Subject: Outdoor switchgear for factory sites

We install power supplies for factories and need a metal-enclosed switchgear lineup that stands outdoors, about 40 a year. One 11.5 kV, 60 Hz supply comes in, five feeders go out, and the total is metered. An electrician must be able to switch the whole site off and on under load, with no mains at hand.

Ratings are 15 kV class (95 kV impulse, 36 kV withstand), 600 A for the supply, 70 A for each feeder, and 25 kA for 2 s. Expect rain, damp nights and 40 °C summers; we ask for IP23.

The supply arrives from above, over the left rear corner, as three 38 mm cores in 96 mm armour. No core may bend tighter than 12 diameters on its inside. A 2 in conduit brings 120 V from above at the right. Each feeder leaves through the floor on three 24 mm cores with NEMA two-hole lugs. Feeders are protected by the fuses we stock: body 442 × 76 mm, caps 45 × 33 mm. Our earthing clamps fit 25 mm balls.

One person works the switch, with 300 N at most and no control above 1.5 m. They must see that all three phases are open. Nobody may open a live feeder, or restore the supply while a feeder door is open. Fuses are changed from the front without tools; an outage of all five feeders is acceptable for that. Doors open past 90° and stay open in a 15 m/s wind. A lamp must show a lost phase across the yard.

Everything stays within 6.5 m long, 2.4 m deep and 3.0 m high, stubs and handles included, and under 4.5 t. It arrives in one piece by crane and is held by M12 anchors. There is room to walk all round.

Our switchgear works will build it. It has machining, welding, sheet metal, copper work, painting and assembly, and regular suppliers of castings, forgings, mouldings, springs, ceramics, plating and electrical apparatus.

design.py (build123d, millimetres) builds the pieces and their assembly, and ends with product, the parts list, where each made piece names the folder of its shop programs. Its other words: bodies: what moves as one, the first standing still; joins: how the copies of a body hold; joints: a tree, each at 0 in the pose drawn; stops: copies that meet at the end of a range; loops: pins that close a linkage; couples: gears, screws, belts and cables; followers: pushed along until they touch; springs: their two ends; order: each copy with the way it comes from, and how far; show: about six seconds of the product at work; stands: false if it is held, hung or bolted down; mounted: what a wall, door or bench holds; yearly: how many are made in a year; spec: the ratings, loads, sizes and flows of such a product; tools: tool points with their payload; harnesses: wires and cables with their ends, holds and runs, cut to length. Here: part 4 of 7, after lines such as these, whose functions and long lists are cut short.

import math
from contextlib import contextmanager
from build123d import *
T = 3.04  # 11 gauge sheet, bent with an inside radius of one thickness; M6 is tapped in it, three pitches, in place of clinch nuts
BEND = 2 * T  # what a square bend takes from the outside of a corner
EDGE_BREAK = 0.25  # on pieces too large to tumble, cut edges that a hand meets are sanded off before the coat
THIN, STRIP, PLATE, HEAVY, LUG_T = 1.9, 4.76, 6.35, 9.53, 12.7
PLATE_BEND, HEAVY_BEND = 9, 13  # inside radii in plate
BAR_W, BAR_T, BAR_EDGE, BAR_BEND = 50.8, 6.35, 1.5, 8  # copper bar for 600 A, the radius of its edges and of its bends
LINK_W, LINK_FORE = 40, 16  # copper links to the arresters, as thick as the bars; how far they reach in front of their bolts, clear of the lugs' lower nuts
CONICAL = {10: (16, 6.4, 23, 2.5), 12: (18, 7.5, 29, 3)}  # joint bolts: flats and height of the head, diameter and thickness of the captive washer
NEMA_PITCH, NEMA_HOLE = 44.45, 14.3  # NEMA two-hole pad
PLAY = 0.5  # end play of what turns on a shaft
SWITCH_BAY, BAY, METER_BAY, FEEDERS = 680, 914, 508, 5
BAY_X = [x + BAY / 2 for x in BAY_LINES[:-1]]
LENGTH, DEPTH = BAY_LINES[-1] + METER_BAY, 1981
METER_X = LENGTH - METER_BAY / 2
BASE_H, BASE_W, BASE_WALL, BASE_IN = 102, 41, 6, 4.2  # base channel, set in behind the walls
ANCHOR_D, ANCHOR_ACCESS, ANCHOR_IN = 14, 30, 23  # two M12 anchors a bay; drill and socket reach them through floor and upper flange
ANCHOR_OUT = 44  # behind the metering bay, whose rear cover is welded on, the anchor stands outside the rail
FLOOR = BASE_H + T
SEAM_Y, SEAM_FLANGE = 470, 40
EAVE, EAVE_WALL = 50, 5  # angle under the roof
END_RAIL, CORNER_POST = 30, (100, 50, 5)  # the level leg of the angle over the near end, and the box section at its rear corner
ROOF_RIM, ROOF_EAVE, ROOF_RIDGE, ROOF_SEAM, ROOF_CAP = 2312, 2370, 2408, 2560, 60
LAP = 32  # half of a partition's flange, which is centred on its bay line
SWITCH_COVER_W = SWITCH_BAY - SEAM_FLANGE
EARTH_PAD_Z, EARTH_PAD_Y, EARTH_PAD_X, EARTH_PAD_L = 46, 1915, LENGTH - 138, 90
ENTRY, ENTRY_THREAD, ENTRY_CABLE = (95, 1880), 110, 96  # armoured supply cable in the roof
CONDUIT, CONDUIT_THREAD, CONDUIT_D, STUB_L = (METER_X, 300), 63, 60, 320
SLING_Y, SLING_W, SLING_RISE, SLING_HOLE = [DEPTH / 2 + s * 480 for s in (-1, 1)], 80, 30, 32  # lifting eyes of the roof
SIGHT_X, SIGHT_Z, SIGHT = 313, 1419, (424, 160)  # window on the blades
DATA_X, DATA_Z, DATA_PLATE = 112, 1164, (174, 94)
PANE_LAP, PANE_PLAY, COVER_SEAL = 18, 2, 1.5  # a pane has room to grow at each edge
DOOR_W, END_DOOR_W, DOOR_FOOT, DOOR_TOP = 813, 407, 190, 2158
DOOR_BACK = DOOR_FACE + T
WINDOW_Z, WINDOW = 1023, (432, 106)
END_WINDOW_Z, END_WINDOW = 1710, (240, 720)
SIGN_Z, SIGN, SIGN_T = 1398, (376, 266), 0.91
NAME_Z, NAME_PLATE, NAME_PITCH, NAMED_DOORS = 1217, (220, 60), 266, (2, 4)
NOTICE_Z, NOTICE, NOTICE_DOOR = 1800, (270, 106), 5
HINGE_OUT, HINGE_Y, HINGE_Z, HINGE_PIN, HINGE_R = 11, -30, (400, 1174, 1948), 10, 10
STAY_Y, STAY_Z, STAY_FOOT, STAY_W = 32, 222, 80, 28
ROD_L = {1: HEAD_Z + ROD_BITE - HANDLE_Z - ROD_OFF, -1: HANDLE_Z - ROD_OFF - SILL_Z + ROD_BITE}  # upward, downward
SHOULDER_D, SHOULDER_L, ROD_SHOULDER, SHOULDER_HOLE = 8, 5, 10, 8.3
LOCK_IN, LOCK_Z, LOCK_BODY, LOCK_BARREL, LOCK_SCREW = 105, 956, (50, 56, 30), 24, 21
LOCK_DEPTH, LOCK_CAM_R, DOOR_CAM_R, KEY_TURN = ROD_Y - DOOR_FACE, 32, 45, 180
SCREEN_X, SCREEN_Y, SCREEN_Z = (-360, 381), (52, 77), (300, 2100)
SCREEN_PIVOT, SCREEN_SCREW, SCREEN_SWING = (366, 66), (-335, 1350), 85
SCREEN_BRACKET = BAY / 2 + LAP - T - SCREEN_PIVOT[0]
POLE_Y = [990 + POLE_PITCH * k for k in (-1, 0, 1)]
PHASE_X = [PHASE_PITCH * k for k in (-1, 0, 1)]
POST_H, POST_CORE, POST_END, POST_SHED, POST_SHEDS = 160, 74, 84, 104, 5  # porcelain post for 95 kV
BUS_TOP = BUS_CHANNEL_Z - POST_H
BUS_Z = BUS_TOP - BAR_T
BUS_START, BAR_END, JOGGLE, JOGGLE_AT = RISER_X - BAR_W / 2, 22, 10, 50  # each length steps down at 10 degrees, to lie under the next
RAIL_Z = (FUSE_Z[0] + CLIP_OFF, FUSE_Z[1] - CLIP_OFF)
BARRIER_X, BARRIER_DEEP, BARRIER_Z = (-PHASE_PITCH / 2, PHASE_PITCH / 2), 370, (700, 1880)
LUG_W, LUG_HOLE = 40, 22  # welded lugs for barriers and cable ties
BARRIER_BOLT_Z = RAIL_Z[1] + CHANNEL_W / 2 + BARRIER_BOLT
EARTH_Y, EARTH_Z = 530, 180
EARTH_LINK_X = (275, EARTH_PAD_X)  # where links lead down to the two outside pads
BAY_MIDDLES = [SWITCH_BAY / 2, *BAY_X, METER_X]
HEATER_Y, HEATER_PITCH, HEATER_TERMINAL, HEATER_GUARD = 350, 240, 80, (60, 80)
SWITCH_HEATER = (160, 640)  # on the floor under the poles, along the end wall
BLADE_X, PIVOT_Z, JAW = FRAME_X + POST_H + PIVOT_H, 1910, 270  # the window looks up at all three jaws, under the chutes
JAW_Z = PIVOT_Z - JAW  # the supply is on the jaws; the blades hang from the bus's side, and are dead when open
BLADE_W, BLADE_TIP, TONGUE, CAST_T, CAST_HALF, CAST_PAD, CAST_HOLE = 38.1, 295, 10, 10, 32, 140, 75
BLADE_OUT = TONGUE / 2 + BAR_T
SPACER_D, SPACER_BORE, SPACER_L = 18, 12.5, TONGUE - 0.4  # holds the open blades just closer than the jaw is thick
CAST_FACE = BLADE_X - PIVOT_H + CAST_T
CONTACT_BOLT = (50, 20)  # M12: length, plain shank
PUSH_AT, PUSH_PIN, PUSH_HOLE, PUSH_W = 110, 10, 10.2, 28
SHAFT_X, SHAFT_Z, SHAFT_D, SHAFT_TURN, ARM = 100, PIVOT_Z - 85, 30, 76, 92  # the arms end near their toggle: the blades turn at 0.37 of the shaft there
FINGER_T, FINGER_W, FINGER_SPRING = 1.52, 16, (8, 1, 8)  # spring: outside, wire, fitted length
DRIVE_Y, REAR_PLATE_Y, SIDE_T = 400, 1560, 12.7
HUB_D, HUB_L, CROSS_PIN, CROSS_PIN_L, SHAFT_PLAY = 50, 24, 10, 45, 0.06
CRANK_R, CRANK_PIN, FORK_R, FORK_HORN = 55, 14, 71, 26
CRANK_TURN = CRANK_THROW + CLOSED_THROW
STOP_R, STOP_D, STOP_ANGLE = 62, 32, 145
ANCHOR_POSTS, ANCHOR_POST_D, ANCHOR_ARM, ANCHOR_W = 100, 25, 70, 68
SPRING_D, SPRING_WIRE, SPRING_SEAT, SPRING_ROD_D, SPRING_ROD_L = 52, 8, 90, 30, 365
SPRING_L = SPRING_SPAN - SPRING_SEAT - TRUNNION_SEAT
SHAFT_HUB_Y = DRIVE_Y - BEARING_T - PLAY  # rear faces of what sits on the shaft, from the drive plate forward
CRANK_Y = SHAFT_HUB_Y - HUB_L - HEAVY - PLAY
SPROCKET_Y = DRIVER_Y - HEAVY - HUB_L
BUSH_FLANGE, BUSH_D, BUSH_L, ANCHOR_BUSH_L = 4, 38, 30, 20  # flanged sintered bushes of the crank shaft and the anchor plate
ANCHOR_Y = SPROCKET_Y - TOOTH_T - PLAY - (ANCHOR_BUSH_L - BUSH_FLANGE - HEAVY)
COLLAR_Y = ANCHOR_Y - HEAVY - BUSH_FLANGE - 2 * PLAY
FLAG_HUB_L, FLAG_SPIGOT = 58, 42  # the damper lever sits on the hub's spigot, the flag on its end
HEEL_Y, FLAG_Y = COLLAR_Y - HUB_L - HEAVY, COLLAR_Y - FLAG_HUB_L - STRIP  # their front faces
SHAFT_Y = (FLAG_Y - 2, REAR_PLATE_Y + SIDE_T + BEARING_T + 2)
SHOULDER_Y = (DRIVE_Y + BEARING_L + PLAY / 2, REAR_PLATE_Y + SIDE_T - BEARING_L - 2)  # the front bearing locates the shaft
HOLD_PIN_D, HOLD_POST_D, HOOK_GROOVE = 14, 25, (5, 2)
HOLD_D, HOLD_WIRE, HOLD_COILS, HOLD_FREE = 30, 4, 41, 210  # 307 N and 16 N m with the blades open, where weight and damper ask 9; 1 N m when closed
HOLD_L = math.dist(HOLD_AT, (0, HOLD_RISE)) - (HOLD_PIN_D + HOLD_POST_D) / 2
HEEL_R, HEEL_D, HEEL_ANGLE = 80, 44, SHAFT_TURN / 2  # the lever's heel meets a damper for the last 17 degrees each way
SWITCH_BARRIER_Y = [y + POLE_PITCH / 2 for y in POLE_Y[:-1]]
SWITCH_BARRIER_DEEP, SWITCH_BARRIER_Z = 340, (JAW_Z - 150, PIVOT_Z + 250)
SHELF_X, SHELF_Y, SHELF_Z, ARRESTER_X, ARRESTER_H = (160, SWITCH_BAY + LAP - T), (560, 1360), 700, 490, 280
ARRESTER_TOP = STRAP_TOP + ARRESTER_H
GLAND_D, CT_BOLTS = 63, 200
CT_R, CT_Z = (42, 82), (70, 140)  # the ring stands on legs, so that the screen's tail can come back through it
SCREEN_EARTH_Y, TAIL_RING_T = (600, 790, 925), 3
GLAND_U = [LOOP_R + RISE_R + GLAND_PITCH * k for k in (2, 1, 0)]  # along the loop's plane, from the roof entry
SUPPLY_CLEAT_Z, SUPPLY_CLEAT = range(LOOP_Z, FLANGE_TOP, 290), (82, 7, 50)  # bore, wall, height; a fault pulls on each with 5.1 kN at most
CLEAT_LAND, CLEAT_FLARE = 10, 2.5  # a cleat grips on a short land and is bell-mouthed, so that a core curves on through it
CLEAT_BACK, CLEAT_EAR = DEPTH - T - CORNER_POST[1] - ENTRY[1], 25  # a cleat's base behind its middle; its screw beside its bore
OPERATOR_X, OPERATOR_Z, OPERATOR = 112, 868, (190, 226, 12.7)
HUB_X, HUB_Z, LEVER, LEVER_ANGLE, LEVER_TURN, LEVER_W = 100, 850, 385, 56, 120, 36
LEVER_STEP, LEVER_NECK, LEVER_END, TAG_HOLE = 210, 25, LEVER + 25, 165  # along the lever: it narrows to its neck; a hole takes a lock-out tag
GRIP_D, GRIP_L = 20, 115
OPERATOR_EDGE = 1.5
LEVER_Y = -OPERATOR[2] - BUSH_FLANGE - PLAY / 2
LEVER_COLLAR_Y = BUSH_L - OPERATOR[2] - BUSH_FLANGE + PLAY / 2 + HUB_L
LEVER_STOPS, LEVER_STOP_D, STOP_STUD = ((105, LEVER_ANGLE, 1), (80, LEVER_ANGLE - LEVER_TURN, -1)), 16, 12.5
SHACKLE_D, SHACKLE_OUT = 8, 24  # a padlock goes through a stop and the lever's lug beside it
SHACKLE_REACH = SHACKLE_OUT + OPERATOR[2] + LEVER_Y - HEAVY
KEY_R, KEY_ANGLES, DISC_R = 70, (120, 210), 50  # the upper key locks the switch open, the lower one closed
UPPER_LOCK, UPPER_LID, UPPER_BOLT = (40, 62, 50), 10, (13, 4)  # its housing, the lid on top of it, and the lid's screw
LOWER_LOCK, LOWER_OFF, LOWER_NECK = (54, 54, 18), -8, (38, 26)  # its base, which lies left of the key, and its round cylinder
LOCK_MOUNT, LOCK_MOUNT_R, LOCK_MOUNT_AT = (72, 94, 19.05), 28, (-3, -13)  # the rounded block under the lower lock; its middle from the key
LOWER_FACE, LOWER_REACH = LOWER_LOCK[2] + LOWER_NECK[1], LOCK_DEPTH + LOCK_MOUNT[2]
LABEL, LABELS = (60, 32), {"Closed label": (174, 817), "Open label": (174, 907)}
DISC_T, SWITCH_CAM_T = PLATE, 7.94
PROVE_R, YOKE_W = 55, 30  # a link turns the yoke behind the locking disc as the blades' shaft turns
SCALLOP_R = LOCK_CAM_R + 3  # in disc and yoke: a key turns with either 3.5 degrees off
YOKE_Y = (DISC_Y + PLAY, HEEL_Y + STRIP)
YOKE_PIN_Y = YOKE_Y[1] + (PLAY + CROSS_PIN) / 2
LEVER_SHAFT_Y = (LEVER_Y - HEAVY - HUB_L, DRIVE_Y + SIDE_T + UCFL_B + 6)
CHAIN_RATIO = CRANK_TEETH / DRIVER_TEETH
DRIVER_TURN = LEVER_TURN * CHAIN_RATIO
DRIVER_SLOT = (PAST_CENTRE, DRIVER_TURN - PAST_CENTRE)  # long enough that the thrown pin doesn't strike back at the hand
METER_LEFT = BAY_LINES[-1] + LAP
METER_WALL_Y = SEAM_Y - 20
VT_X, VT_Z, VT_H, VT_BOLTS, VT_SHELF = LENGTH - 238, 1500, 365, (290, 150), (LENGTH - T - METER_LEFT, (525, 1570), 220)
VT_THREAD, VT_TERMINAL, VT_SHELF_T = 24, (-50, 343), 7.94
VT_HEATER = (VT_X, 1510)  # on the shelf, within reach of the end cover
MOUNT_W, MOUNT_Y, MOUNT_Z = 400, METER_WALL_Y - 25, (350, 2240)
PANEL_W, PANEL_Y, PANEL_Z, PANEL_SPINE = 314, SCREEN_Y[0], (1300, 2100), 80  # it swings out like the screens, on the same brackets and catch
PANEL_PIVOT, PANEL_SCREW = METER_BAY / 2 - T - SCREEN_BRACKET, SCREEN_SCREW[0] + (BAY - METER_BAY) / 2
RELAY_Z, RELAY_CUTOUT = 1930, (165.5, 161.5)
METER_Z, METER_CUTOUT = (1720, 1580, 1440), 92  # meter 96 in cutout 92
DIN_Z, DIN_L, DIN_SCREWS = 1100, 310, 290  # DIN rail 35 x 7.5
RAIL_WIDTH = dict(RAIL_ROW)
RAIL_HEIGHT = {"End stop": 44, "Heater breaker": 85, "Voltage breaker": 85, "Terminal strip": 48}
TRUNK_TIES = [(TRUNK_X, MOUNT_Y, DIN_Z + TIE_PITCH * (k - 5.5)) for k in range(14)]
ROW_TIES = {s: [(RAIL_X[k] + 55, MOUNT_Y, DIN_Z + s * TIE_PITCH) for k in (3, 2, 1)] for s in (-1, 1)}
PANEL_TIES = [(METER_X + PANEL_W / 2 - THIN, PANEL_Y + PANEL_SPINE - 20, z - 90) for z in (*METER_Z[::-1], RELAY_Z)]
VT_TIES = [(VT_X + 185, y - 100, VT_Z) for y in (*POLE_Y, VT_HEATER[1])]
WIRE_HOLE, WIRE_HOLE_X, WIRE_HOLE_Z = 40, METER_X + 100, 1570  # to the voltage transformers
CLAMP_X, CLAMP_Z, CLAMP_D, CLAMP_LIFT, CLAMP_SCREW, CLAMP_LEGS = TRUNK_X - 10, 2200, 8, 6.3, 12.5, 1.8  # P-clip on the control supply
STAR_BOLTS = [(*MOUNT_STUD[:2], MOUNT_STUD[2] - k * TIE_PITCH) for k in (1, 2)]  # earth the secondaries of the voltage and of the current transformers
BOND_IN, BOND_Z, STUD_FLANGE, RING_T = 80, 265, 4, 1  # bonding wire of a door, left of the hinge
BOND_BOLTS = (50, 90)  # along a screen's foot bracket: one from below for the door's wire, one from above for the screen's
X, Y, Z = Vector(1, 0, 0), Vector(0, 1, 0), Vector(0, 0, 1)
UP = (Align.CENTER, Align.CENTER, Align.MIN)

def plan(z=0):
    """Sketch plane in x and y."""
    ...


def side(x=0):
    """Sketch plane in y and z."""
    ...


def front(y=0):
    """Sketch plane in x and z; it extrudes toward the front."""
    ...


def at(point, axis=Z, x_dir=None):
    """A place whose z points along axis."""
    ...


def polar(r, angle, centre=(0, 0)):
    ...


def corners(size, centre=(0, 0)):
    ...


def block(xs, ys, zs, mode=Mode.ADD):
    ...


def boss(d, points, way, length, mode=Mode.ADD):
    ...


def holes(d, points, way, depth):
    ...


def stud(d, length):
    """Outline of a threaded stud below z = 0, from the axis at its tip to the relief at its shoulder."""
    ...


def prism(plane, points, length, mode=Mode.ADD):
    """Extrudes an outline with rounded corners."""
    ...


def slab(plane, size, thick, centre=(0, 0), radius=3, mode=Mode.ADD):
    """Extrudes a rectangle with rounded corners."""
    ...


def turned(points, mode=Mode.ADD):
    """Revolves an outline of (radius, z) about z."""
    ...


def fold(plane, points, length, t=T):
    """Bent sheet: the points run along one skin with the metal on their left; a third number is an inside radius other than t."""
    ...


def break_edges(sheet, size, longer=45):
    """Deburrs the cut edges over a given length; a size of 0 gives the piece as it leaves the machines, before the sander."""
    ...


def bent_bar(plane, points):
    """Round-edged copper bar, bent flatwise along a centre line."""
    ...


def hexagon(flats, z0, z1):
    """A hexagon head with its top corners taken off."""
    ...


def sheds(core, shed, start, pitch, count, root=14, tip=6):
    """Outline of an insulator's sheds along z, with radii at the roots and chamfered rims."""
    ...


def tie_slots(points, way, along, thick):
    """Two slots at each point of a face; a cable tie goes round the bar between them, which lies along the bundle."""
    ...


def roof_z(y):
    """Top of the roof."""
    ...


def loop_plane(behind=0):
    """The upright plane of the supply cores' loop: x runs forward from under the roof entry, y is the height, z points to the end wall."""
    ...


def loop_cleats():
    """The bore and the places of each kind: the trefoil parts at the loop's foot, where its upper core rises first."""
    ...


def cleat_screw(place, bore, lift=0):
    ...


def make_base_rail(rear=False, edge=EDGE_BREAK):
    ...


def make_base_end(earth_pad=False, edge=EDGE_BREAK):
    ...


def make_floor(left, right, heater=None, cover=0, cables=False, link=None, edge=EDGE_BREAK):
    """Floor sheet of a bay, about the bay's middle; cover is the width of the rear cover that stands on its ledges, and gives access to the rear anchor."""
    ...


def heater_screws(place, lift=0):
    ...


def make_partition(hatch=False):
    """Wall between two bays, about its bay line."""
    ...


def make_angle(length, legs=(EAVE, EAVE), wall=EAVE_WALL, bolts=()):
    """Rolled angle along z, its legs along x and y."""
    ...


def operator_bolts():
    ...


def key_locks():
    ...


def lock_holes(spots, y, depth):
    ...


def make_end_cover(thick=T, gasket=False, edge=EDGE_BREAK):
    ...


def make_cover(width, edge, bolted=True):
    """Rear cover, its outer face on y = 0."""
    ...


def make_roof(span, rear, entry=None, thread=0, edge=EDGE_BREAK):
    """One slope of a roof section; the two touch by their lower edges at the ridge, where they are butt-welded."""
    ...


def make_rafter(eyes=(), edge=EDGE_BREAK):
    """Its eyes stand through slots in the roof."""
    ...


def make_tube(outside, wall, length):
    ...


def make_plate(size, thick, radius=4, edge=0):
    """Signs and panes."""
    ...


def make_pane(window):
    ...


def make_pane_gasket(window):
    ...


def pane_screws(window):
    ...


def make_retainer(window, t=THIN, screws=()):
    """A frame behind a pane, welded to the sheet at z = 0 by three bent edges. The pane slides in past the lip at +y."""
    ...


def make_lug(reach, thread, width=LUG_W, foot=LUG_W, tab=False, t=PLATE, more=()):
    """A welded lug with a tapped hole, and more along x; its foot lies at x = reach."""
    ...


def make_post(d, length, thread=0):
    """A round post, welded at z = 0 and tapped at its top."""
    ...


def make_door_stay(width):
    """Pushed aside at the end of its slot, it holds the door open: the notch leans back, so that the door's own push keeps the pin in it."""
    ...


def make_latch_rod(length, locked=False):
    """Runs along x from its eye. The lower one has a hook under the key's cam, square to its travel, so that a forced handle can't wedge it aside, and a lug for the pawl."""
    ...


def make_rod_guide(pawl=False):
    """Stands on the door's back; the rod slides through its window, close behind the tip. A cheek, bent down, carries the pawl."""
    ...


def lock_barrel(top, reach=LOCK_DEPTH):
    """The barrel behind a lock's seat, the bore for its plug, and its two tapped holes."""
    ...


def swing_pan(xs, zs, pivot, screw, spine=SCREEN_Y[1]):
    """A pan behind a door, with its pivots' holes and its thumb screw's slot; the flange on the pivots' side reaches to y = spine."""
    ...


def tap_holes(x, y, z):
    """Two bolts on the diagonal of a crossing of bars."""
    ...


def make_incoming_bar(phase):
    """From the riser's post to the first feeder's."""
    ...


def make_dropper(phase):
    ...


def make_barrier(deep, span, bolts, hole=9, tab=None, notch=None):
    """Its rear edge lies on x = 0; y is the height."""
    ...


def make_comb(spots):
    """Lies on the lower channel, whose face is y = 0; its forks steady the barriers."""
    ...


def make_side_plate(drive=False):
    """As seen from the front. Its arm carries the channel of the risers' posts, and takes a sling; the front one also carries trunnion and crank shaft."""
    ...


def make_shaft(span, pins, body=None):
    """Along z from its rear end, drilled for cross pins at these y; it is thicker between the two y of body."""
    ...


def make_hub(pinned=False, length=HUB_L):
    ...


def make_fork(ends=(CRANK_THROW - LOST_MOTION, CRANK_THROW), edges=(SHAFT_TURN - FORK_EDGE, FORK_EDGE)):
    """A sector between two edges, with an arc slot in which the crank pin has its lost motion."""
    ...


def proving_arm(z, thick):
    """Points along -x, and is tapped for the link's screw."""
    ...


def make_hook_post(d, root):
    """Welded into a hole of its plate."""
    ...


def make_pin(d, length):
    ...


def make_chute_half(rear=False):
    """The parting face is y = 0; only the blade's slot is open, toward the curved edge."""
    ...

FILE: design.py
def make_supply_cleat(bore=SUPPLY_CLEAT[0], abreast=1):
    """Grips the cores, which run along z; its base lies toward -y."""
    # Its two halves are drawn as one
    (_, wall, high), screw, r = SUPPLY_CLEAT, -bore / 2 - CLEAT_EAR, bore / 2
    ends, middles = (screw - 14, r + wall), [(0, bore * (k - (abreast - 1) / 2)) for k in range(abreast)]
    with BuildPart(mode=Mode.PRIVATE) as mouth:
        turned([(x, s * z) for s in (-1, 1) for x, z in ((0, high / 2), (r + CLEAT_FLARE, high / 2), (r + 0.1, CLEAT_LAND / 2))[::-s]])
    with BuildPart() as cleat:
        with Locations(*middles):
            Cylinder(r + wall, high)
        block((-bore / 3, bore / 3), (-CLEAT_BACK, 0), (-high / 2, high / 2))
        slab(front(wall - CLEAT_BACK), (ends[1] - ends[0], high), wall, (sum(ends) / 2, 0), 6)
        with Locations(*middles):
            add(mouth.part, mode=Mode.SUBTRACT)
        holes(11, [(screw, -CLEAT_BACK, 0)], Y, wall)
    return cleat.part


def make_loop_plate():
    """Stands on the floor behind the cores' loop and carries its cleats; in the loop's plane."""
    screws = [loop_plane(CLEAT_BACK).to_local_coords(cleat_screw(place, bore)) for bore, places in loop_cleats().values() for place in places]
    start, far = -20, GLAND_U[0] - 70
    with BuildPart() as plate:
        prism(plan(), [(start, FLOOR), (far, FLOOR), (far, 385, 20), (780, 385, 20), (640, 250, 40), (400, 250, 40), (120, 500, 20), (start, 500, 20)], PLATE)
        holes(10, screws, Z, PLATE)
    return plate.part


def make_current_transformer():
    (inner, outer), (low, high) = CT_R, CT_Z
    with BuildPart() as ring:
        turned([(inner, low, 8), (outer, low), (outer, high, 8), (inner, high, 8)])
        for s in (-1, 1):
            leg = [(outer - 12, 0), (CT_BOLTS / 2 + 14, 0), (CT_BOLTS / 2 + 14, 6), (outer - 6, 6, 4), (outer - 6, low), (outer - 12, low)]
            prism(front(22), [(s * x, *rest) for x, *rest in leg], 44)
        block((-24, 24), (outer - 12, outer + 18), (low, high - 14))  # secondary terminals
        holes(7, [(s * CT_BOLTS / 2, 0, 0) for s in (-1, 1)], Z, 6)
    return ring.part


def make_surge_arrester():
    with BuildPart() as arrester:
        turned([(0, 0), (28, 0), *sheds(56, 104, 44, 32, 7, 12, 4), (28, ARRESTER_H, 4), (0, ARRESTER_H)])
        holes(12, [(0, 0, 0), (0, 0, ARRESTER_H - 26)], Z, 26)
    return arrester.part


def strap_line():
    """From behind the earth bar up, and along the shelf under the feet of the three arresters."""
    y, z = EARTH_Y + BAR_T / 2, SHELF_Z + BAR_T / 2
    return [(y, EARTH_Z - BAR_W / 2), (y, z), (POLE_Y[2] + 30, z)]


def make_arrester_earth_strap():
    with BuildPart() as strap:
        bent_bar(side(), strap_line())
        holes(13.5, [(0, y, SHELF_Z) for y in POLE_Y], Z, BAR_T)
        holes(10, [(0, y, SHELF_Z) for y in SCREEN_EARTH_Y], Z, BAR_T)
        holes(11, [(0, EARTH_Y, EARTH_Z)], Y, BAR_T)
    return strap.part


def make_arrester_link():
    x, z, top, knee = CAST_FACE + BAR_T, JAW_Z - CAST_HOLE, ARRESTER_TOP, ARRESTER_X - 28
    with BuildPart() as link:
        fold(front(LINK_W - LINK_FORE), [(x, z + 16), (x, z - 26), (knee, z - 26), (knee, top), (ARRESTER_X + 16, top)], LINK_W, BAR_T)
        holes(13.5, [(x, 0, z)], X, BAR_T)
        holes(13.5, [(ARRESTER_X, 0, top)], Z, BAR_T)
    return link.part


# ================================================================ operating crank
def lever_stops():
    return [polar((LEVER_W + LEVER_STOP_D) / 2, angle + hand * 90, polar(r, angle, (HUB_X, HUB_Z))) for r, angle, hand in LEVER_STOPS]


def make_operator_plate():
    thick = OPERATOR[2]
    with BuildPart() as plate:
        slab(front(), OPERATOR[:2], thick, (OPERATOR_X, OPERATOR_Z), 8)
        chamfer(plate.edges().group_by(Axis.Y)[0], OPERATOR_EDGE)
        holes(BUSH_D, [(HUB_X, 0, HUB_Z)], -Y, thick)
        holes(6, [(x, 0, z) for x, z in operator_bolts()], -Y, thick)
        holes(10, [(x, 0, z) for x, z in lever_stops()], -Y, thick)
        lock_holes(key_locks(), -thick, thick)
    return plate.part


def make_upper_lock_body():
    """A deep housing, closed on top by a screwed lid."""
    wide, high, deep = UPPER_LOCK
    with BuildPart() as body:
        slab(plan(), (wide - 2, high), deep, radius=3)
        slab(plan(), (wide, UPPER_LID), deep, (0, (high - UPPER_LID) / 2), 2)
        boss(UPPER_BOLT[0], [(0, high / 2, deep / 3)], Y, UPPER_BOLT[1])
        fillet(body.edges().group_by(Axis.Y)[-1], 2)
        lock_barrel(deep)
    return body.part


def make_lower_lock_body():
    """A round cylinder on a flat base; its long barrel goes through the mount."""
    with BuildPart() as body:
        slab(plan(), LOWER_LOCK[:2], LOWER_LOCK[2], (LOWER_OFF, 0), 5)
        fillet(body.edges().group_by(Axis.Z)[-1], 2)
        boss(LOWER_NECK[0], [(0, 0, LOWER_LOCK[2])], Z, LOWER_NECK[1])
        chamfer(body.edges().group_by(Axis.Z)[-1], 1.5)
        lock_barrel(LOWER_FACE, LOWER_REACH)
    return body.part


def make_lock_mount():
    """Stands the lower lock off the operator plate, so that its key is clear of the crank's hub; about the key."""
    *size, thick = LOCK_MOUNT
    with BuildPart() as mount:
        slab(plan(), size, thick, LOCK_MOUNT_AT, LOCK_MOUNT_R)
        holes(LOCK_BARREL + 1, [(0, 0, 0)], Z, thick)
        holes(6.6, [(0, s * LOCK_SCREW, 0) for s in (-1, 1)], Z, thick)
    return mount.part


def make_flanged_bush(length):
    """Its flange lies on z = 0."""
    r, rim, end = SHAFT_D / 2, BUSH_D / 2 + BUSH_FLANGE, BUSH_FLANGE - length
    with BuildPart() as bush:
        turned([(r, end), (BUSH_D / 2, end), (BUSH_D / 2, 0), (rim, 0), (rim, BUSH_FLANGE), (r, BUSH_FLANGE)])
    return bush.part


def make_crank_stop():
    """Stops the crank; it is set with its cross hole in line with the lever's lug."""
    r = LEVER_STOP_D / 2
    with BuildPart() as stop:
        turned([*stud(10, STOP_STUD), (r, 0), (r, 34), (r - 2, 36), (0, 36)])
        holes(SHACKLE_D, [(-r, 0, SHACKLE_OUT)], X, 2 * r)
    return stop.part


def make_operating_lever(edge=EDGE_BREAK):
    flank = [(0, LEVER_W / 2), (LEVER_STEP, LEVER_W / 2, 10), (LEVER_STEP + 12, LEVER_NECK / 2, 10), (LEVER_END, LEVER_NECK / 2, 5)]
    with BuildPart() as lever:
        prism(plan(), [(x, -s * y, *radius) for s in (1, -1) for x, y, *radius in flank[::s]], HEAVY)
        Cylinder(HUB_D / 2 + 6, HEAVY, align=UP)
        break_edges(lever, edge)
        holes(SHAFT_D + 0.5, [(0, 0, 0)], Z, HEAVY)
        holes(10.2, [(TAG_HOLE, 0, 0), (LEVER, 0, 0)], Z, HEAVY)
    return lever.part


def make_lever_grip():
    with BuildPart() as grip:
        turned([(0, -9), (4.5, -9), (5, -8.5), (5, 0), (GRIP_D / 2, 0), (GRIP_D / 2, GRIP_L, 3), (0, GRIP_L)])
    return grip.part


def make_locking_disc():
    """One scallop faces the upper key when the crank stands at open, the other the lower key when it stands at closed."""
    with BuildPart() as disc:
        with BuildSketch():
            Circle(DISC_R)
            with Locations(polar(KEY_R, KEY_ANGLES[0]), polar(KEY_R, KEY_ANGLES[1] + LEVER_TURN)):
                Circle(SCALLOP_R, mode=Mode.SUBTRACT)
            Circle(SHAFT_D / 2 + 0.25, mode=Mode.SUBTRACT)
        extrude(amount=DISC_T)
    return disc.part


def make_proving_yoke():
    """Loose on the crank shaft, its arm on z = 0. The scallops of its disc let a key turn only when the blades themselves are fully open, or closed."""
    face, bridge = YOKE_Y[1] - YOKE_Y[0], DISC_R + 20
    scallops = [(*polar(KEY_R, angle - HEEL_ANGLE), face) for angle in (KEY_ANGLES[0], KEY_ANGLES[1] + SHAFT_TURN)]
    with BuildPart() as yoke:
        fold(front(YOKE_W / 2), [(0, 0), (bridge, 0), (bridge, face), (0, face)], YOKE_W, STRIP)
        boss(HUB_D, [(0, 0, 0)], Z, STRIP)
        proving_arm(0, STRIP)
        boss(2 * DISC_R, [(0, 0, face)], -Z, STRIP)
        holes(2 * SCALLOP_R, scallops, -Z, STRIP)
        holes(SHAFT_D + 0.2, [(0, 0, 0)], Z, face)
    return yoke.part


# ================================================================ metering bay
def make_metering_wall():
    """Parts the instruments from the high voltage, from floor to roof; about the far front corner."""
    left, top = METER_LEFT + T - LENGTH, math.floor(roof_z(METER_WALL_Y - LAP) - T - PLAY)
    with BuildPart() as wall:
        fold(plan(FLOOR), [(left, METER_WALL_Y - LAP), (left, METER_WALL_Y), (-T, METER_WALL_Y), (-T, SEAM_Y + LAP)], top - FLOOR)
        holes(WIRE_HOLE, [(WIRE_HOLE_X - LENGTH, METER_WALL_Y, WIRE_HOLE_Z)], Y, T)
    return wall.part

def make_transformer_shelf():
    """Its top is z = 0. It spans from the partition, at x = 0, to the far end panel, and is welded to both."""
    (deep, (fore, rear), drop), zero = VT_SHELF, Vector(METER_LEFT, 0, VT_Z)
    with BuildPart() as shelf:
        fold(side(), [(rear, -drop), (rear, 0, HEAVY_BEND), (fore, 0, HEAVY_BEND), (fore, -drop)], deep, VT_SHELF_T)
        prism(front(rear), [(60, -drop), (deep, -drop), (deep, -60)], rear - fore, Mode.SUBTRACT)
        holes(8, [(*p, 0) for y in POLE_Y for p in corners(VT_BOLTS, (VT_X - METER_LEFT, y))], -Z, VT_SHELF_T)
        holes(6, [p - zero for p in heater_screws(HEATERS[-1])], -Z, VT_SHELF_T)
        tie_slots([Vector(p) - zero for p in VT_TIES], -Z, Y, VT_SHELF_T)
    return shelf.part


def make_voltage_transformer():
    with BuildPart() as transformer:
        slab(plan(), (320, 178), 6, radius=6)
        slab(plan(6), (240, 170), 220, radius=30)
        fillet(transformer.edges().group_by(Axis.Z)[-1], 20)
        turned([(0, 220), (32, 220), *sheds(64, 100, 250, 28, 3), (32, VT_H), (26, VT_H), (26, VT_H + 18, 4), (0, VT_H + 18)])  # fuse well; the fuse comes out upward, under its screw cap
        slab(side(VT_TERMINAL[0]), (32, 32), 30, (0, VT_TERMINAL[1]))  # line terminal
        block((110, 150), (-45, 45), (6, 70))  # secondary terminals
        holes(10, [(VT_TERMINAL[0], 0, VT_TERMINAL[1])], X, VT_THREAD)
        holes(9, [(*p, 0) for p in corners(VT_BOLTS)], Z, 6)
    return transformer.part


def transformer_line(phase):
    """From the last post of the bus down beside the transformer's fuse well."""
    high, knee = BUS_TOP - BAR_T / 2, VT_X + VT_TERMINAL[0] - BAR_T / 2
    return [(BAY_X[-1] + PHASE_X[phase] - BAR_W / 2, high), (knee, high), (knee, VT_Z + VT_TERMINAL[1] - BAR_END)]


def make_transformer_link(phase):
    with BuildPart() as link:
        bent_bar(front(), transformer_line(phase))
        holes(11, tap_holes(BAY_X[-1] + PHASE_X[phase], 0, BUS_Z), Z, BAR_T)
        holes(11, [(VT_X + VT_TERMINAL[0], 0, VT_Z + VT_TERMINAL[1])], -X, BAR_T)
    return link.part


def make_mounting_plate():
    """Stands off the metering wall and carries rail and wiring; about the bay's middle."""
    half, middle = MOUNT_W / 2, X * METER_X
    with BuildPart() as plate:
        fold(plan(MOUNT_Z[0]), [(-half, METER_WALL_Y), (-half, MOUNT_Y), (half, MOUNT_Y), (half, METER_WALL_Y)], MOUNT_Z[1] - MOUNT_Z[0])
        holes(5, [(CLAMP_X + CLAMP_SCREW - METER_X, MOUNT_Y, CLAMP_Z), *((s * DIN_SCREWS / 2, MOUNT_Y, DIN_Z) for s in (-1, 1))], Y, T)
        holes(2 * WIRE_HOLE, [(WIRE_HOLE_X - METER_X, MOUNT_Y, WIRE_HOLE_Z)], Y, T)
        holes(6, [Vector(p) - middle for p in STAR_BOLTS], Y, T)
        tie_slots([Vector(p) - middle for p in TRUNK_TIES], Y, Z, T)
        tie_slots([Vector(p) - middle for row in ROW_TIES.values() for p in row], Y, X, T)
    return plate.part


def make_instrument_panel():
    with BuildPart() as panel:
        swing_pan((-PANEL_W / 2, PANEL_W / 2), PANEL_Z, PANEL_PIVOT, PANEL_SCREW, PANEL_Y + PANEL_SPINE)
        for (w, h), z in [(RELAY_CUTOUT, RELAY_Z), *(((METER_CUTOUT, METER_CUTOUT), z) for z in METER_Z)]:
            block((-w / 2, w / 2), (PANEL_Y, PANEL_Y + THIN), (z - h / 2, z + h / 2), Mode.SUBTRACT)
        tie_slots([(x - METER_X, y, z) for x, y, z in PANEL_TIES], X, Z, THIN)
    return panel.part


def make_instrument(bezel, proud, cutout, deep):
    """The bezel's back lies on z = 0."""
    with BuildPart() as instrument:
        slab(plan(), (bezel, bezel), proud)
        slab(plan(proud - 1), (0.8 * bezel, 0.6 * bezel), 1, (0, 0.08 * bezel), 2, Mode.SUBTRACT)
        boss(0.1 * bezel, [(0.2 * bezel * (k - 1.5), -0.36 * bezel, proud) for k in range(4)], Z, 1)  # keys
        slab(plan(-deep), [v - 0.6 for v in cutout], deep, radius=1)
        for s in (-1, 1):  # spring clips behind the panel
            prism(front(10), [(s * (cutout[0] / 2 + u), -THIN - v) for u, v in ((-0.3, 0), (0.6, 0), (-0.3, 12))], 20)
    return instrument.part


def make_din_rail():
    with BuildPart() as rail:  # DIN rail
        half = [(13.5, 0), (13.5, 6.5), (17.5, 6.5), (17.5, 7.5), (12.5, 7.5), (12.5, 1)]
        prism(side(-DIN_L / 2), half + [(-y, z) for y, z in half[::-1]], DIN_L)
        holes(5.3, [(s * DIN_SCREWS / 2, 0, 0) for s in (-1, 1)], Z, 1)
    return rail.part


def make_rail_device(name, deep, shoulder, poles=0, toggle=False):
    """DIN foot: the rail's face is z = 0."""
    x, high = (-RAIL_WIDTH[name] / 2, RAIL_WIDTH[name] / 2), RAIL_HEIGHT[name]
    with BuildPart() as device:
        block(x, (-high / 2, high / 2), (-5.5, shoulder))
        block(x, (-min(22.5, 0.35 * high), min(22.5, 0.35 * high)), (0, deep))
        block(x, (-16, 16), (-5.5, 0), Mode.SUBTRACT)
        block(x, (-17.6, 17.6), (-1.2, 0), Mode.SUBTRACT)
        if toggle:
            block((x[0] + 2, x[1] - 2), (2, 9), (deep, deep + 8))
        if poles:
            with Locations((0, 0, shoulder)), GridLocations(RAIL_WIDTH[name] / poles, 0.85 * high, poles, 2):  # screw wells
                Box(4, 4, 12, mode=Mode.SUBTRACT)
    return device.part


def make_earth_stud():
    with BuildPart() as earth:
        turned([(0, 0), (8, 0), (8, STUD_FLANGE), (3, STUD_FLANGE), (3, STUD_FLANGE + 12), (0, STUD_FLANGE + 12)])
    return earth.part


def make_supply_clamp():
    """Round a bundle along y."""
    # Band and cushion are drawn as one
    with BuildPart() as clamp:
        boss(2 * CLAMP_LIFT, [(0, -7.2, CLAMP_LIFT)], Y, 14.4)
        prism(plan(), [(-1, -6), (CLAMP_SCREW + 6, -6, 4.8), (CLAMP_SCREW + 6, 6, 4.8), (-1, 6)], CLAMP_LEGS)
        holes(CLAMP_D, [(0, -7.2, CLAMP_LIFT)], Y, 14.4)
        holes(5.3, [(CLAMP_SCREW, 0, 0)], Z, CLAMP_LEGS)
    return clamp.part


def make_grommet():
    r = WIRE_HOLE / 2
    with BuildPart() as grommet:
        turned([(r - 5, -4), (r + 2, -4, 2), (r + 2, 0), (r, 0), (r, T), (r + 2, T), (r + 2, T + 4, 2), (r - 5, T + 4)])
    return grommet.part


# ================================================================ standard parts
FLANGE_HEAD = {5: (8, 5.4, 11.8, 1), 6: (10, 6.6, 14.2, 1.1), 8: (13, 8.1, 18, 1.2), 10: (15, 9.2, 22.3, 1.5), 12: (16, 11.5, 26.6, 1.8), 16: (21, 14.4, 35, 2.4)}  # DIN 6921
FLANGE_NUT = {6: (10, 6, 14.2, 1.1), 8: (13, 8, 17.9, 1.2), 10: (15, 10, 21.8, 1.5), 12: (18, 12, 26, 1.8)}  # DIN 6923


def flange_head(flats, high, flange, edge):
    hexagon(flats, 0, high)
    turned([(0, 0), (flange / 2, 0), (flange / 2, edge), (0.6 * flats, edge + 0.15 * (flange - flats)), (0, edge + 0.15 * (flange - flats))])


def make_flange_bolt(d, length):
    with BuildPart() as bolt:
        flange_head(*FLANGE_HEAD[d])
        boss(d, [(0, 0, 0)], -Z, length)
    return bolt.part


def make_joint_bolt(d, length):
    """Its captive conical washer, drawn flat, bears on z = 0."""
    flats, high, washer, thick = CONICAL[d]
    with BuildPart() as bolt:
        boss(washer, [(0, 0, 0)], Z, thick)
        hexagon(flats, thick, thick + high)
        boss(d, [(0, 0, thick)], -Z, length)
    return bolt.part


def make_flange_nut(d):
    with BuildPart() as nut:
        flange_head(*FLANGE_NUT[d])
        holes(d, [(0, 0, 0)], Z, d)
    return nut.part


def make_nut(d, flats, high, collar=0):
    with BuildPart() as nut:
        hexagon(flats, 0, high)
        if collar:
            boss(0.9 * flats, [(0, 0, high)], Z, collar)
        holes(d, [(0, 0, 0)], Z, high + collar)
    return nut.part


def make_shoulder_screw(length):
    """The shoulder seats on z = 0."""
    with BuildPart() as screw:
        turned([(0, -8), (3, -8), (3, 0), (SHOULDER_D / 2, 0), (SHOULDER_D / 2, length), (6.5, length), (6.5, length + 5.5), (0, length + 5.5)])
        with BuildSketch(plan(length + 2.2)):
            RegularPolygon(2, 6, major_radius=False)
        extrude(amount=3.3, mode=Mode.SUBTRACT)
    return screw.part


def make_contact_bolt():
    with BuildPart() as bolt:
        hexagon(CONICAL[12][0], 0, CONICAL[12][1])
        boss(12, [(0, 0, 0)], -Z, CONTACT_BOLT[0])
    return bolt.part


def make_disc_spring(outside, bore, thick, high):
    with BuildPart() as disc:
        turned([(outside / 2, 0), (outside / 2, thick), (bore / 2, high), (bore / 2, high - thick)])
    return disc.part


def make_clevis_pin():
    r, groove = PUSH_PIN / 2, -2 * BLADE_OUT - 0.3
    with BuildPart() as pin:
        turned([(0, groove - 4), (r - 0.8, groove - 4), (r, groove - 3), (r, groove - 1.05), (4, groove - 1.05), (4, groove), (r, groove), (r, 0), (9, 0), (9, 3), (8, 4), (0, 4)])
    return pin.part


def make_e_clip(groove, outside, thick):
    with BuildPart() as clip:
        with BuildSketch():
            Circle(outside / 2)
            Circle(groove / 2, mode=Mode.SUBTRACT)
            with Locations((outside / 2, 0)):
                Rectangle(outside, 0.85 * groove, mode=Mode.SUBTRACT)
        extrude(amount=thick)
    return clip.part


# ================================================================ pieces that are sizes of one family
def make_front_base_rail(edge=EDGE_BREAK):
    return make_base_rail(edge=edge)


def make_rear_base_rail(edge=EDGE_BREAK):
    return make_base_rail(rear=True, edge=edge)


def make_near_base_end(edge=EDGE_BREAK):
    return make_base_end(earth_pad=True, edge=edge)


def make_far_base_end(edge=EDGE_BREAK):
    return make_base_end(edge=edge)


def make_switch_bay_floor(edge=EDGE_BREAK):
    return make_floor(SWITCH_BAY / 2 - T, SWITCH_BAY / 2, Pos(-BAY_MIDDLES[0], 0, -FLOOR) * HEATERS[0], SWITCH_COVER_W, link=EARTH_LINK_X[0] - BAY_MIDDLES[0], edge=edge)


def make_feeder_floor(edge=EDGE_BREAK):
    return make_floor(BAY / 2, BAY / 2, Pos(0, HEATER_Y), BAY, cables=True, edge=edge)


def make_metering_floor(edge=EDGE_BREAK):
    return make_floor(METER_BAY / 2, METER_BAY / 2 - T, link=EARTH_LINK_X[1] - METER_X, edge=edge)


def make_entrance_partition():
    return make_partition(hatch=True)


def make_eave_angle():
    return make_angle(LENGTH - 2 * BEND)


def make_end_rail():
    return make_angle(DEPTH - T - EAVE - SEAM_Y, (END_RAIL, EAVE))


def make_switch_bay_cover(edge=EDGE_BREAK):
    return make_cover(SWITCH_COVER_W, edge)


def make_feeder_cover(edge=EDGE_BREAK):
    return make_cover(BAY, edge)


def make_metering_cover(edge=EDGE_BREAK):
    return make_cover(METER_BAY, edge, bolted=False)


def make_end_cover_gasket():
    return make_end_cover(COVER_SEAL, gasket=True, edge=0)


def make_near_front_roof(edge=EDGE_BREAK):
    return make_roof((0, ROOF_SEAM), False, edge=edge)


def make_near_rear_roof(edge=EDGE_BREAK):
    return make_roof((0, ROOF_SEAM), True, ENTRY, ENTRY_THREAD, edge=edge)


def make_far_front_roof(edge=EDGE_BREAK):
    return make_roof((ROOF_SEAM, LENGTH), False, CONDUIT, CONDUIT_THREAD, edge=edge)


def make_far_rear_roof(edge=EDGE_BREAK):
    return make_roof((ROOF_SEAM, LENGTH), True, edge=edge)


def make_lifting_rafter(edge=EDGE_BREAK):
    return make_rafter(SLING_Y, edge=edge)


def make_barrier_lug():
    return make_lug(LUG_HOLE, 8, t=HEAVY)


def make_anchor_lug():
    return make_lug(ANCHOR_OUT, ANCHOR_D, foot=80, t=LUG_T)


def make_padlock_lug():
    return make_lug(SHACKLE_REACH, SHACKLE_D, 22, 22, t=STRIP)


def make_pawl_guide():
    return make_rod_guide(pawl=True)


def make_earth_lug():
    return make_lug(EARTH_Z - FLOOR, 12, t=LUG_T)


def make_screen_hinge_bracket(more=()):
    return make_lug(SCREEN_BRACKET, 6, 28, 80, more=more)


def make_screen_foot_bracket():
    return make_screen_hinge_bracket(BOND_BOLTS)


def make_screen_catch():
    return make_lug(BAY / 2 - LAP + SCREEN_SCREW[0], 8, foot=100, tab=True, t=HEAVY)


def make_stay_bracket():
    return make_lug(STAY_Y - DOOR_BACK, 6, STAY_W, 2 * STAY_FOOT)


def make_feeder_door_stay():
    return make_door_stay(DOOR_W)


def make_metering_door_stay():
    return make_door_stay(END_DOOR_W)


def make_upper_latch_rod():
    return make_latch_rod(ROD_L[1])


def make_lower_latch_rod():
    return make_latch_rod(ROD_L[-1], locked=True)


def make_switch_window():
    return make_pane(SIGHT)


def make_feeder_window():
    return make_pane(WINDOW)


def make_metering_window():
    return make_pane(END_WINDOW)


def make_switch_window_gasket():
    return make_pane_gasket(SIGHT)


def make_feeder_window_gasket():
    return make_pane_gasket(WINDOW)


def make_metering_window_gasket():
    return make_pane_gasket(END_WINDOW)


def make_switch_window_retainer():
    return make_retainer(SIGHT)


def make_feeder_window_retainer():
    return make_retainer(WINDOW)


def make_metering_window_retainer():
    return make_retainer(END_WINDOW, T, pane_screws(END_WINDOW))


def make_danger_sign(edge=EDGE_BREAK):
    return make_plate(SIGN, SIGN_T, edge=edge)


def make_name_plate(edge=EDGE_BREAK):
    return make_plate(NAME_PLATE, SIGN_T, edge=edge)


def make_notice_plate(edge=EDGE_BREAK):
    return make_plate(NOTICE, SIGN_T, edge=edge)


def make_data_plate(edge=EDGE_BREAK):
    return make_plate(DATA_PLATE, SIGN_T, edge=edge)


def make_incoming_bar_a():
    return make_incoming_bar(0)


def make_incoming_bar_b():
    return make_incoming_bar(1)


def make_incoming_bar_c():
    return make_incoming_bar(2)


def make_transformer_link_a():
    return make_transformer_link(0)


def make_transformer_link_b():
    return make_transformer_link(1)


def make_transformer_link_c():
    return make_transformer_link(2)


def make_dropper_a():
    return make_dropper(0)


def make_dropper_b():
    return make_dropper(1)


def make_dropper_c():
    return make_dropper(2)


def make_fuse_barrier():
    return make_barrier(BARRIER_DEEP, BARRIER_Z, [BARRIER_BOLT_Z], 7, RAIL_Z[0])


def make_switch_barrier():
    return make_barrier(SWITCH_BARRIER_DEEP, SWITCH_BARRIER_Z, [PIVOT_Z], notch=SHAFT_Z)


def make_switch_barrier_comb():
    return make_comb([y - POLE_Y[1] for y in SWITCH_BARRIER_Y])


def make_position_label():
    return make_plate(LABEL, SIGN_T)


def make_drive_plate():
    return make_side_plate(drive=True)


def make_rear_plate():
    return make_side_plate()


def make_stop_post():
    return make_post(STOP_D, DRIVE_Y - CRANK_Y - PLAY)


def make_anchor_post():
    return make_post(ANCHOR_POST_D, DRIVE_Y - ANCHOR_Y, 10)


def make_switch_shaft():
    return make_shaft(SHAFT_Y, [y - HUB_L / 2 for y in (SHAFT_HUB_Y, COLLAR_Y)], SHOULDER_Y)


def make_crank_shaft():
    return make_shaft(LEVER_SHAFT_Y, [YOKE_PIN_Y, *(y - HUB_L / 2 for y in (SPROCKET_Y + HUB_L, LEVER_COLLAR_Y, LEVER_Y - HEAVY))])


def make_pinned_hub():
    return make_hub(pinned=True)


def make_flag_hub():
    return make_hub(True, FLAG_HUB_L)


def make_hold_open_pin():
    return make_hook_post(HOLD_PIN_D, FLAG_Y + STRIP)


def make_hold_open_post():
    return make_hook_post(HOLD_POST_D, DRIVE_Y + SIDE_T)


def make_hold_open_spring():
    return make_tube(HOLD_D, HOLD_WIRE, HOLD_L)  # a hook at each end lies in the groove of pin and post


def make_loose_hub():
    return make_hub()


def make_drive_fork():
    return make_fork(DRIVER_SLOT, (DRIVER_SLOT[0] - FORK_HORN, DRIVER_SLOT[1] + FORK_HORN))


def make_crank_pin():
    return make_pin(CRANK_PIN + 0.03, HUB_L + 2 * (PLATE + PLAY + HEAVY))


def make_main_spring():
    return make_tube(SPRING_D, SPRING_WIRE, SPRING_L)


def make_blade_spacer():
    return make_tube(SPACER_D, (SPACER_D - SPACER_BORE) / 2, SPACER_L)


def make_front_chute_half():
    return make_chute_half()


def make_rear_chute_half():
    return make_chute_half(rear=True)


def make_finger_spring():
    return make_tube(*FINGER_SPRING)


# ================================================================ where each copy goes, in the order of assembly
PLACES, BODIES, JOINS, ORDER = {}, {"frame": []}, [], []
JOINTS, STOPS, LOOPS, SPRINGS, FOLLOWERS = [], [], [], [], []
BENCH = [ORDER]
EARTHS = {}  # the studs and bolts that take earth wires


def stage(sprocket, thrown, shaft):
    """How far drive sprocket, spring crank and switch shaft have turned from open."""
    return {"open key": KEY_TURN, "crank": sprocket / CHAIN_RATIO, "spring crank": thrown - sprocket, "switch shaft": shaft}


CLOSED = stage(DRIVER_TURN, CRANK_TURN, SHAFT_TURN)


def way_in(way, travel):
    if isinstance(way, str):
        return {"in_place": way}
    return way if isinstance(way, dict) else {"path": way} if isinstance(way, list) else {"from": way, "travel": travel}


def from_above(*moves):
    """A way in through the open roof, told from the piece's place outward."""
    return [*moves, Z * ROOF_RIDGE]


def by_the_end(*moves):
    """A way in through the near end, while its panel is off."""
    return [*moves, X * -SWITCH_BAY]


def beside_pole(*moves):
    """A way down into the entrance bay, past the barriers' edges and in front of a pole."""
    return from_above(*moves, Y * -100, X * (240 - sum(move.X for move in moves)))


PAN_WAY = from_above(X * 45, Y * 70, X * -45)  # of a screen or panel, round its catch


def put(piece, places, way=None, travel=80, body="frame", **joins):
    """Fits copies of a piece in one step, along their own z unless a way is given. Each join names one mate for all copies, or lists the mates copy by copy."""
    several = isinstance(places, list)
    places = places if several else [places]
    placed = PLACES.setdefault(piece, [])
    names = [f"{piece}-{len(placed) + k + 1}" for k in range(len(places))]
    placed += places
    BODIES.setdefault(body, []).extend(names)
    BENCH[-1].append({"put": names, **way_in(way or Plane(places[0]).z_dir, travel)})
    for kind, mates in joins.items():
        for name, mate in zip(names, mates if isinstance(mates, list) else [mates] * len(names)):
            JOINS.extend([name, other, kind] for other in ((mate,) if isinstance(mate, str) else mate))
    return names if several else names[0]


@contextmanager
def group(name, way, travel=100):
    """What is put inside is built on the bench, and then fitted as one."""
    BENCH.append([])
    yield
    steps = BENCH.pop()
    BENCH[-1] += [{"group": name, "steps": steps}, {"put": ["@" + name], **way_in(way, travel)}]


def bolt(d, length, points, way, body="frame", grip=0, travel=0, path=None):
    """Flange bolts with their heads toward way; with a grip, a flange nut on each."""
    names = put(f"Flange bolt M{d}x{length}", [at(p, way) for p in points], path or way, travel or length + 2, body)
    if grip:
        put(f"Flange nut M{d}", [at(Vector(p) - way * grip, -way) for p in points], -way, length - grip + 2, body)
    return names


def joint_bolt(d, length, points, way, grip=0, path=None):
    """For joints that carry current: a conical washer under each head keeps the pressure as the copper warms and cools."""
    put(f"Joint bolt M{d}x{length}", [at(p, way) for p in points], path or way, length)
    if grip:
        put(f"Flange nut M{d}", [at(Vector(p) - way * grip, -way) for p in points], -way, length - grip)


def hinge(name, on, point, axis, span=None, **more):
    """A hinge that moves the body of the same name."""
    JOINTS.append({"name": name, "type": "hinge", "on": on, "moves": name, "at": point, "axis": axis, **({"range": span} if span else {}), **more})


def stop(joint, value, *between):
    STOPS.append({"joint": joint, "at": value, "between": between})


def facing(x, y, z, angle=0):
    """For a piece drawn as seen from the front: its back at y, turned anticlockwise."""
    return at((x, y, z), -Y) * Rot(0, 0, angle)


def posts(name, feet, way, across, sheet):
    """Post insulators with their cemented inserts, bolted to a channel; the cap's two holes lie along across."""
    with group(name, way, 60):
        porcelain = put("Post insulator", [at(p, way) for p in feet], way)
        put("Foot insert", [at(p, way) for p in feet], -way, 30, glue=porcelain)
        put("Cap insert", [at(Vector(p) + way * POST_H, -way, across) for p in feet], way, 30, glue=porcelain)
    bolt(12, 25, [Vector(p) - way * sheet for p in feet], -way)


def hinge_x(middle, width):
    return middle + width / 2 + HINGE_OUT


def bond_points(middle, width):
    """Flanges of the earth stud on a door, and of the one behind the metering door's hinges."""
    axis = hinge_x(middle, width)
    return Vector(axis - BOND_IN, DOOR_BACK + STUD_FLANGE, BOND_Z), Vector(axis - 5, T + STUD_FLANGE, BOND_Z)


def bracket_points(middle):
    """Where the rings of a feeder bay's two bonding wires lie on its foot bracket."""
    return [Vector(middle + SCREEN_PIVOT[0] + u, SCREEN_PIVOT[1], z) for u, z in zip(BOND_BOLTS, (SCREEN_Z[0] - PLATE, SCREEN_Z[0]))]


EARTH_PADS = (at((BASE_IN, EARTH_PAD_Y, EARTH_PAD_Z), -X), facing(EARTH_PAD_X, BASE_IN, EARTH_PAD_Z))
METERING_COVER = Location((METER_X, DEPTH), 180)
POST_CLEATS = [at((*ENTRY, z), -Z) for z in SUPPLY_CLEAT_Z[::-1]]
HEATERS = [Location((*SWITCH_HEATER, FLOOR), -90), *(Pos(x, HEATER_Y, FLOOR) for x in BAY_X), Pos(*VT_HEATER, VT_Z)]  # one in each high-voltage room


def pad_studs(pad, out):
    return [(pad * Pos(s * NEMA_PITCH / 2, 0, out)).position for s in (-1, 1)]
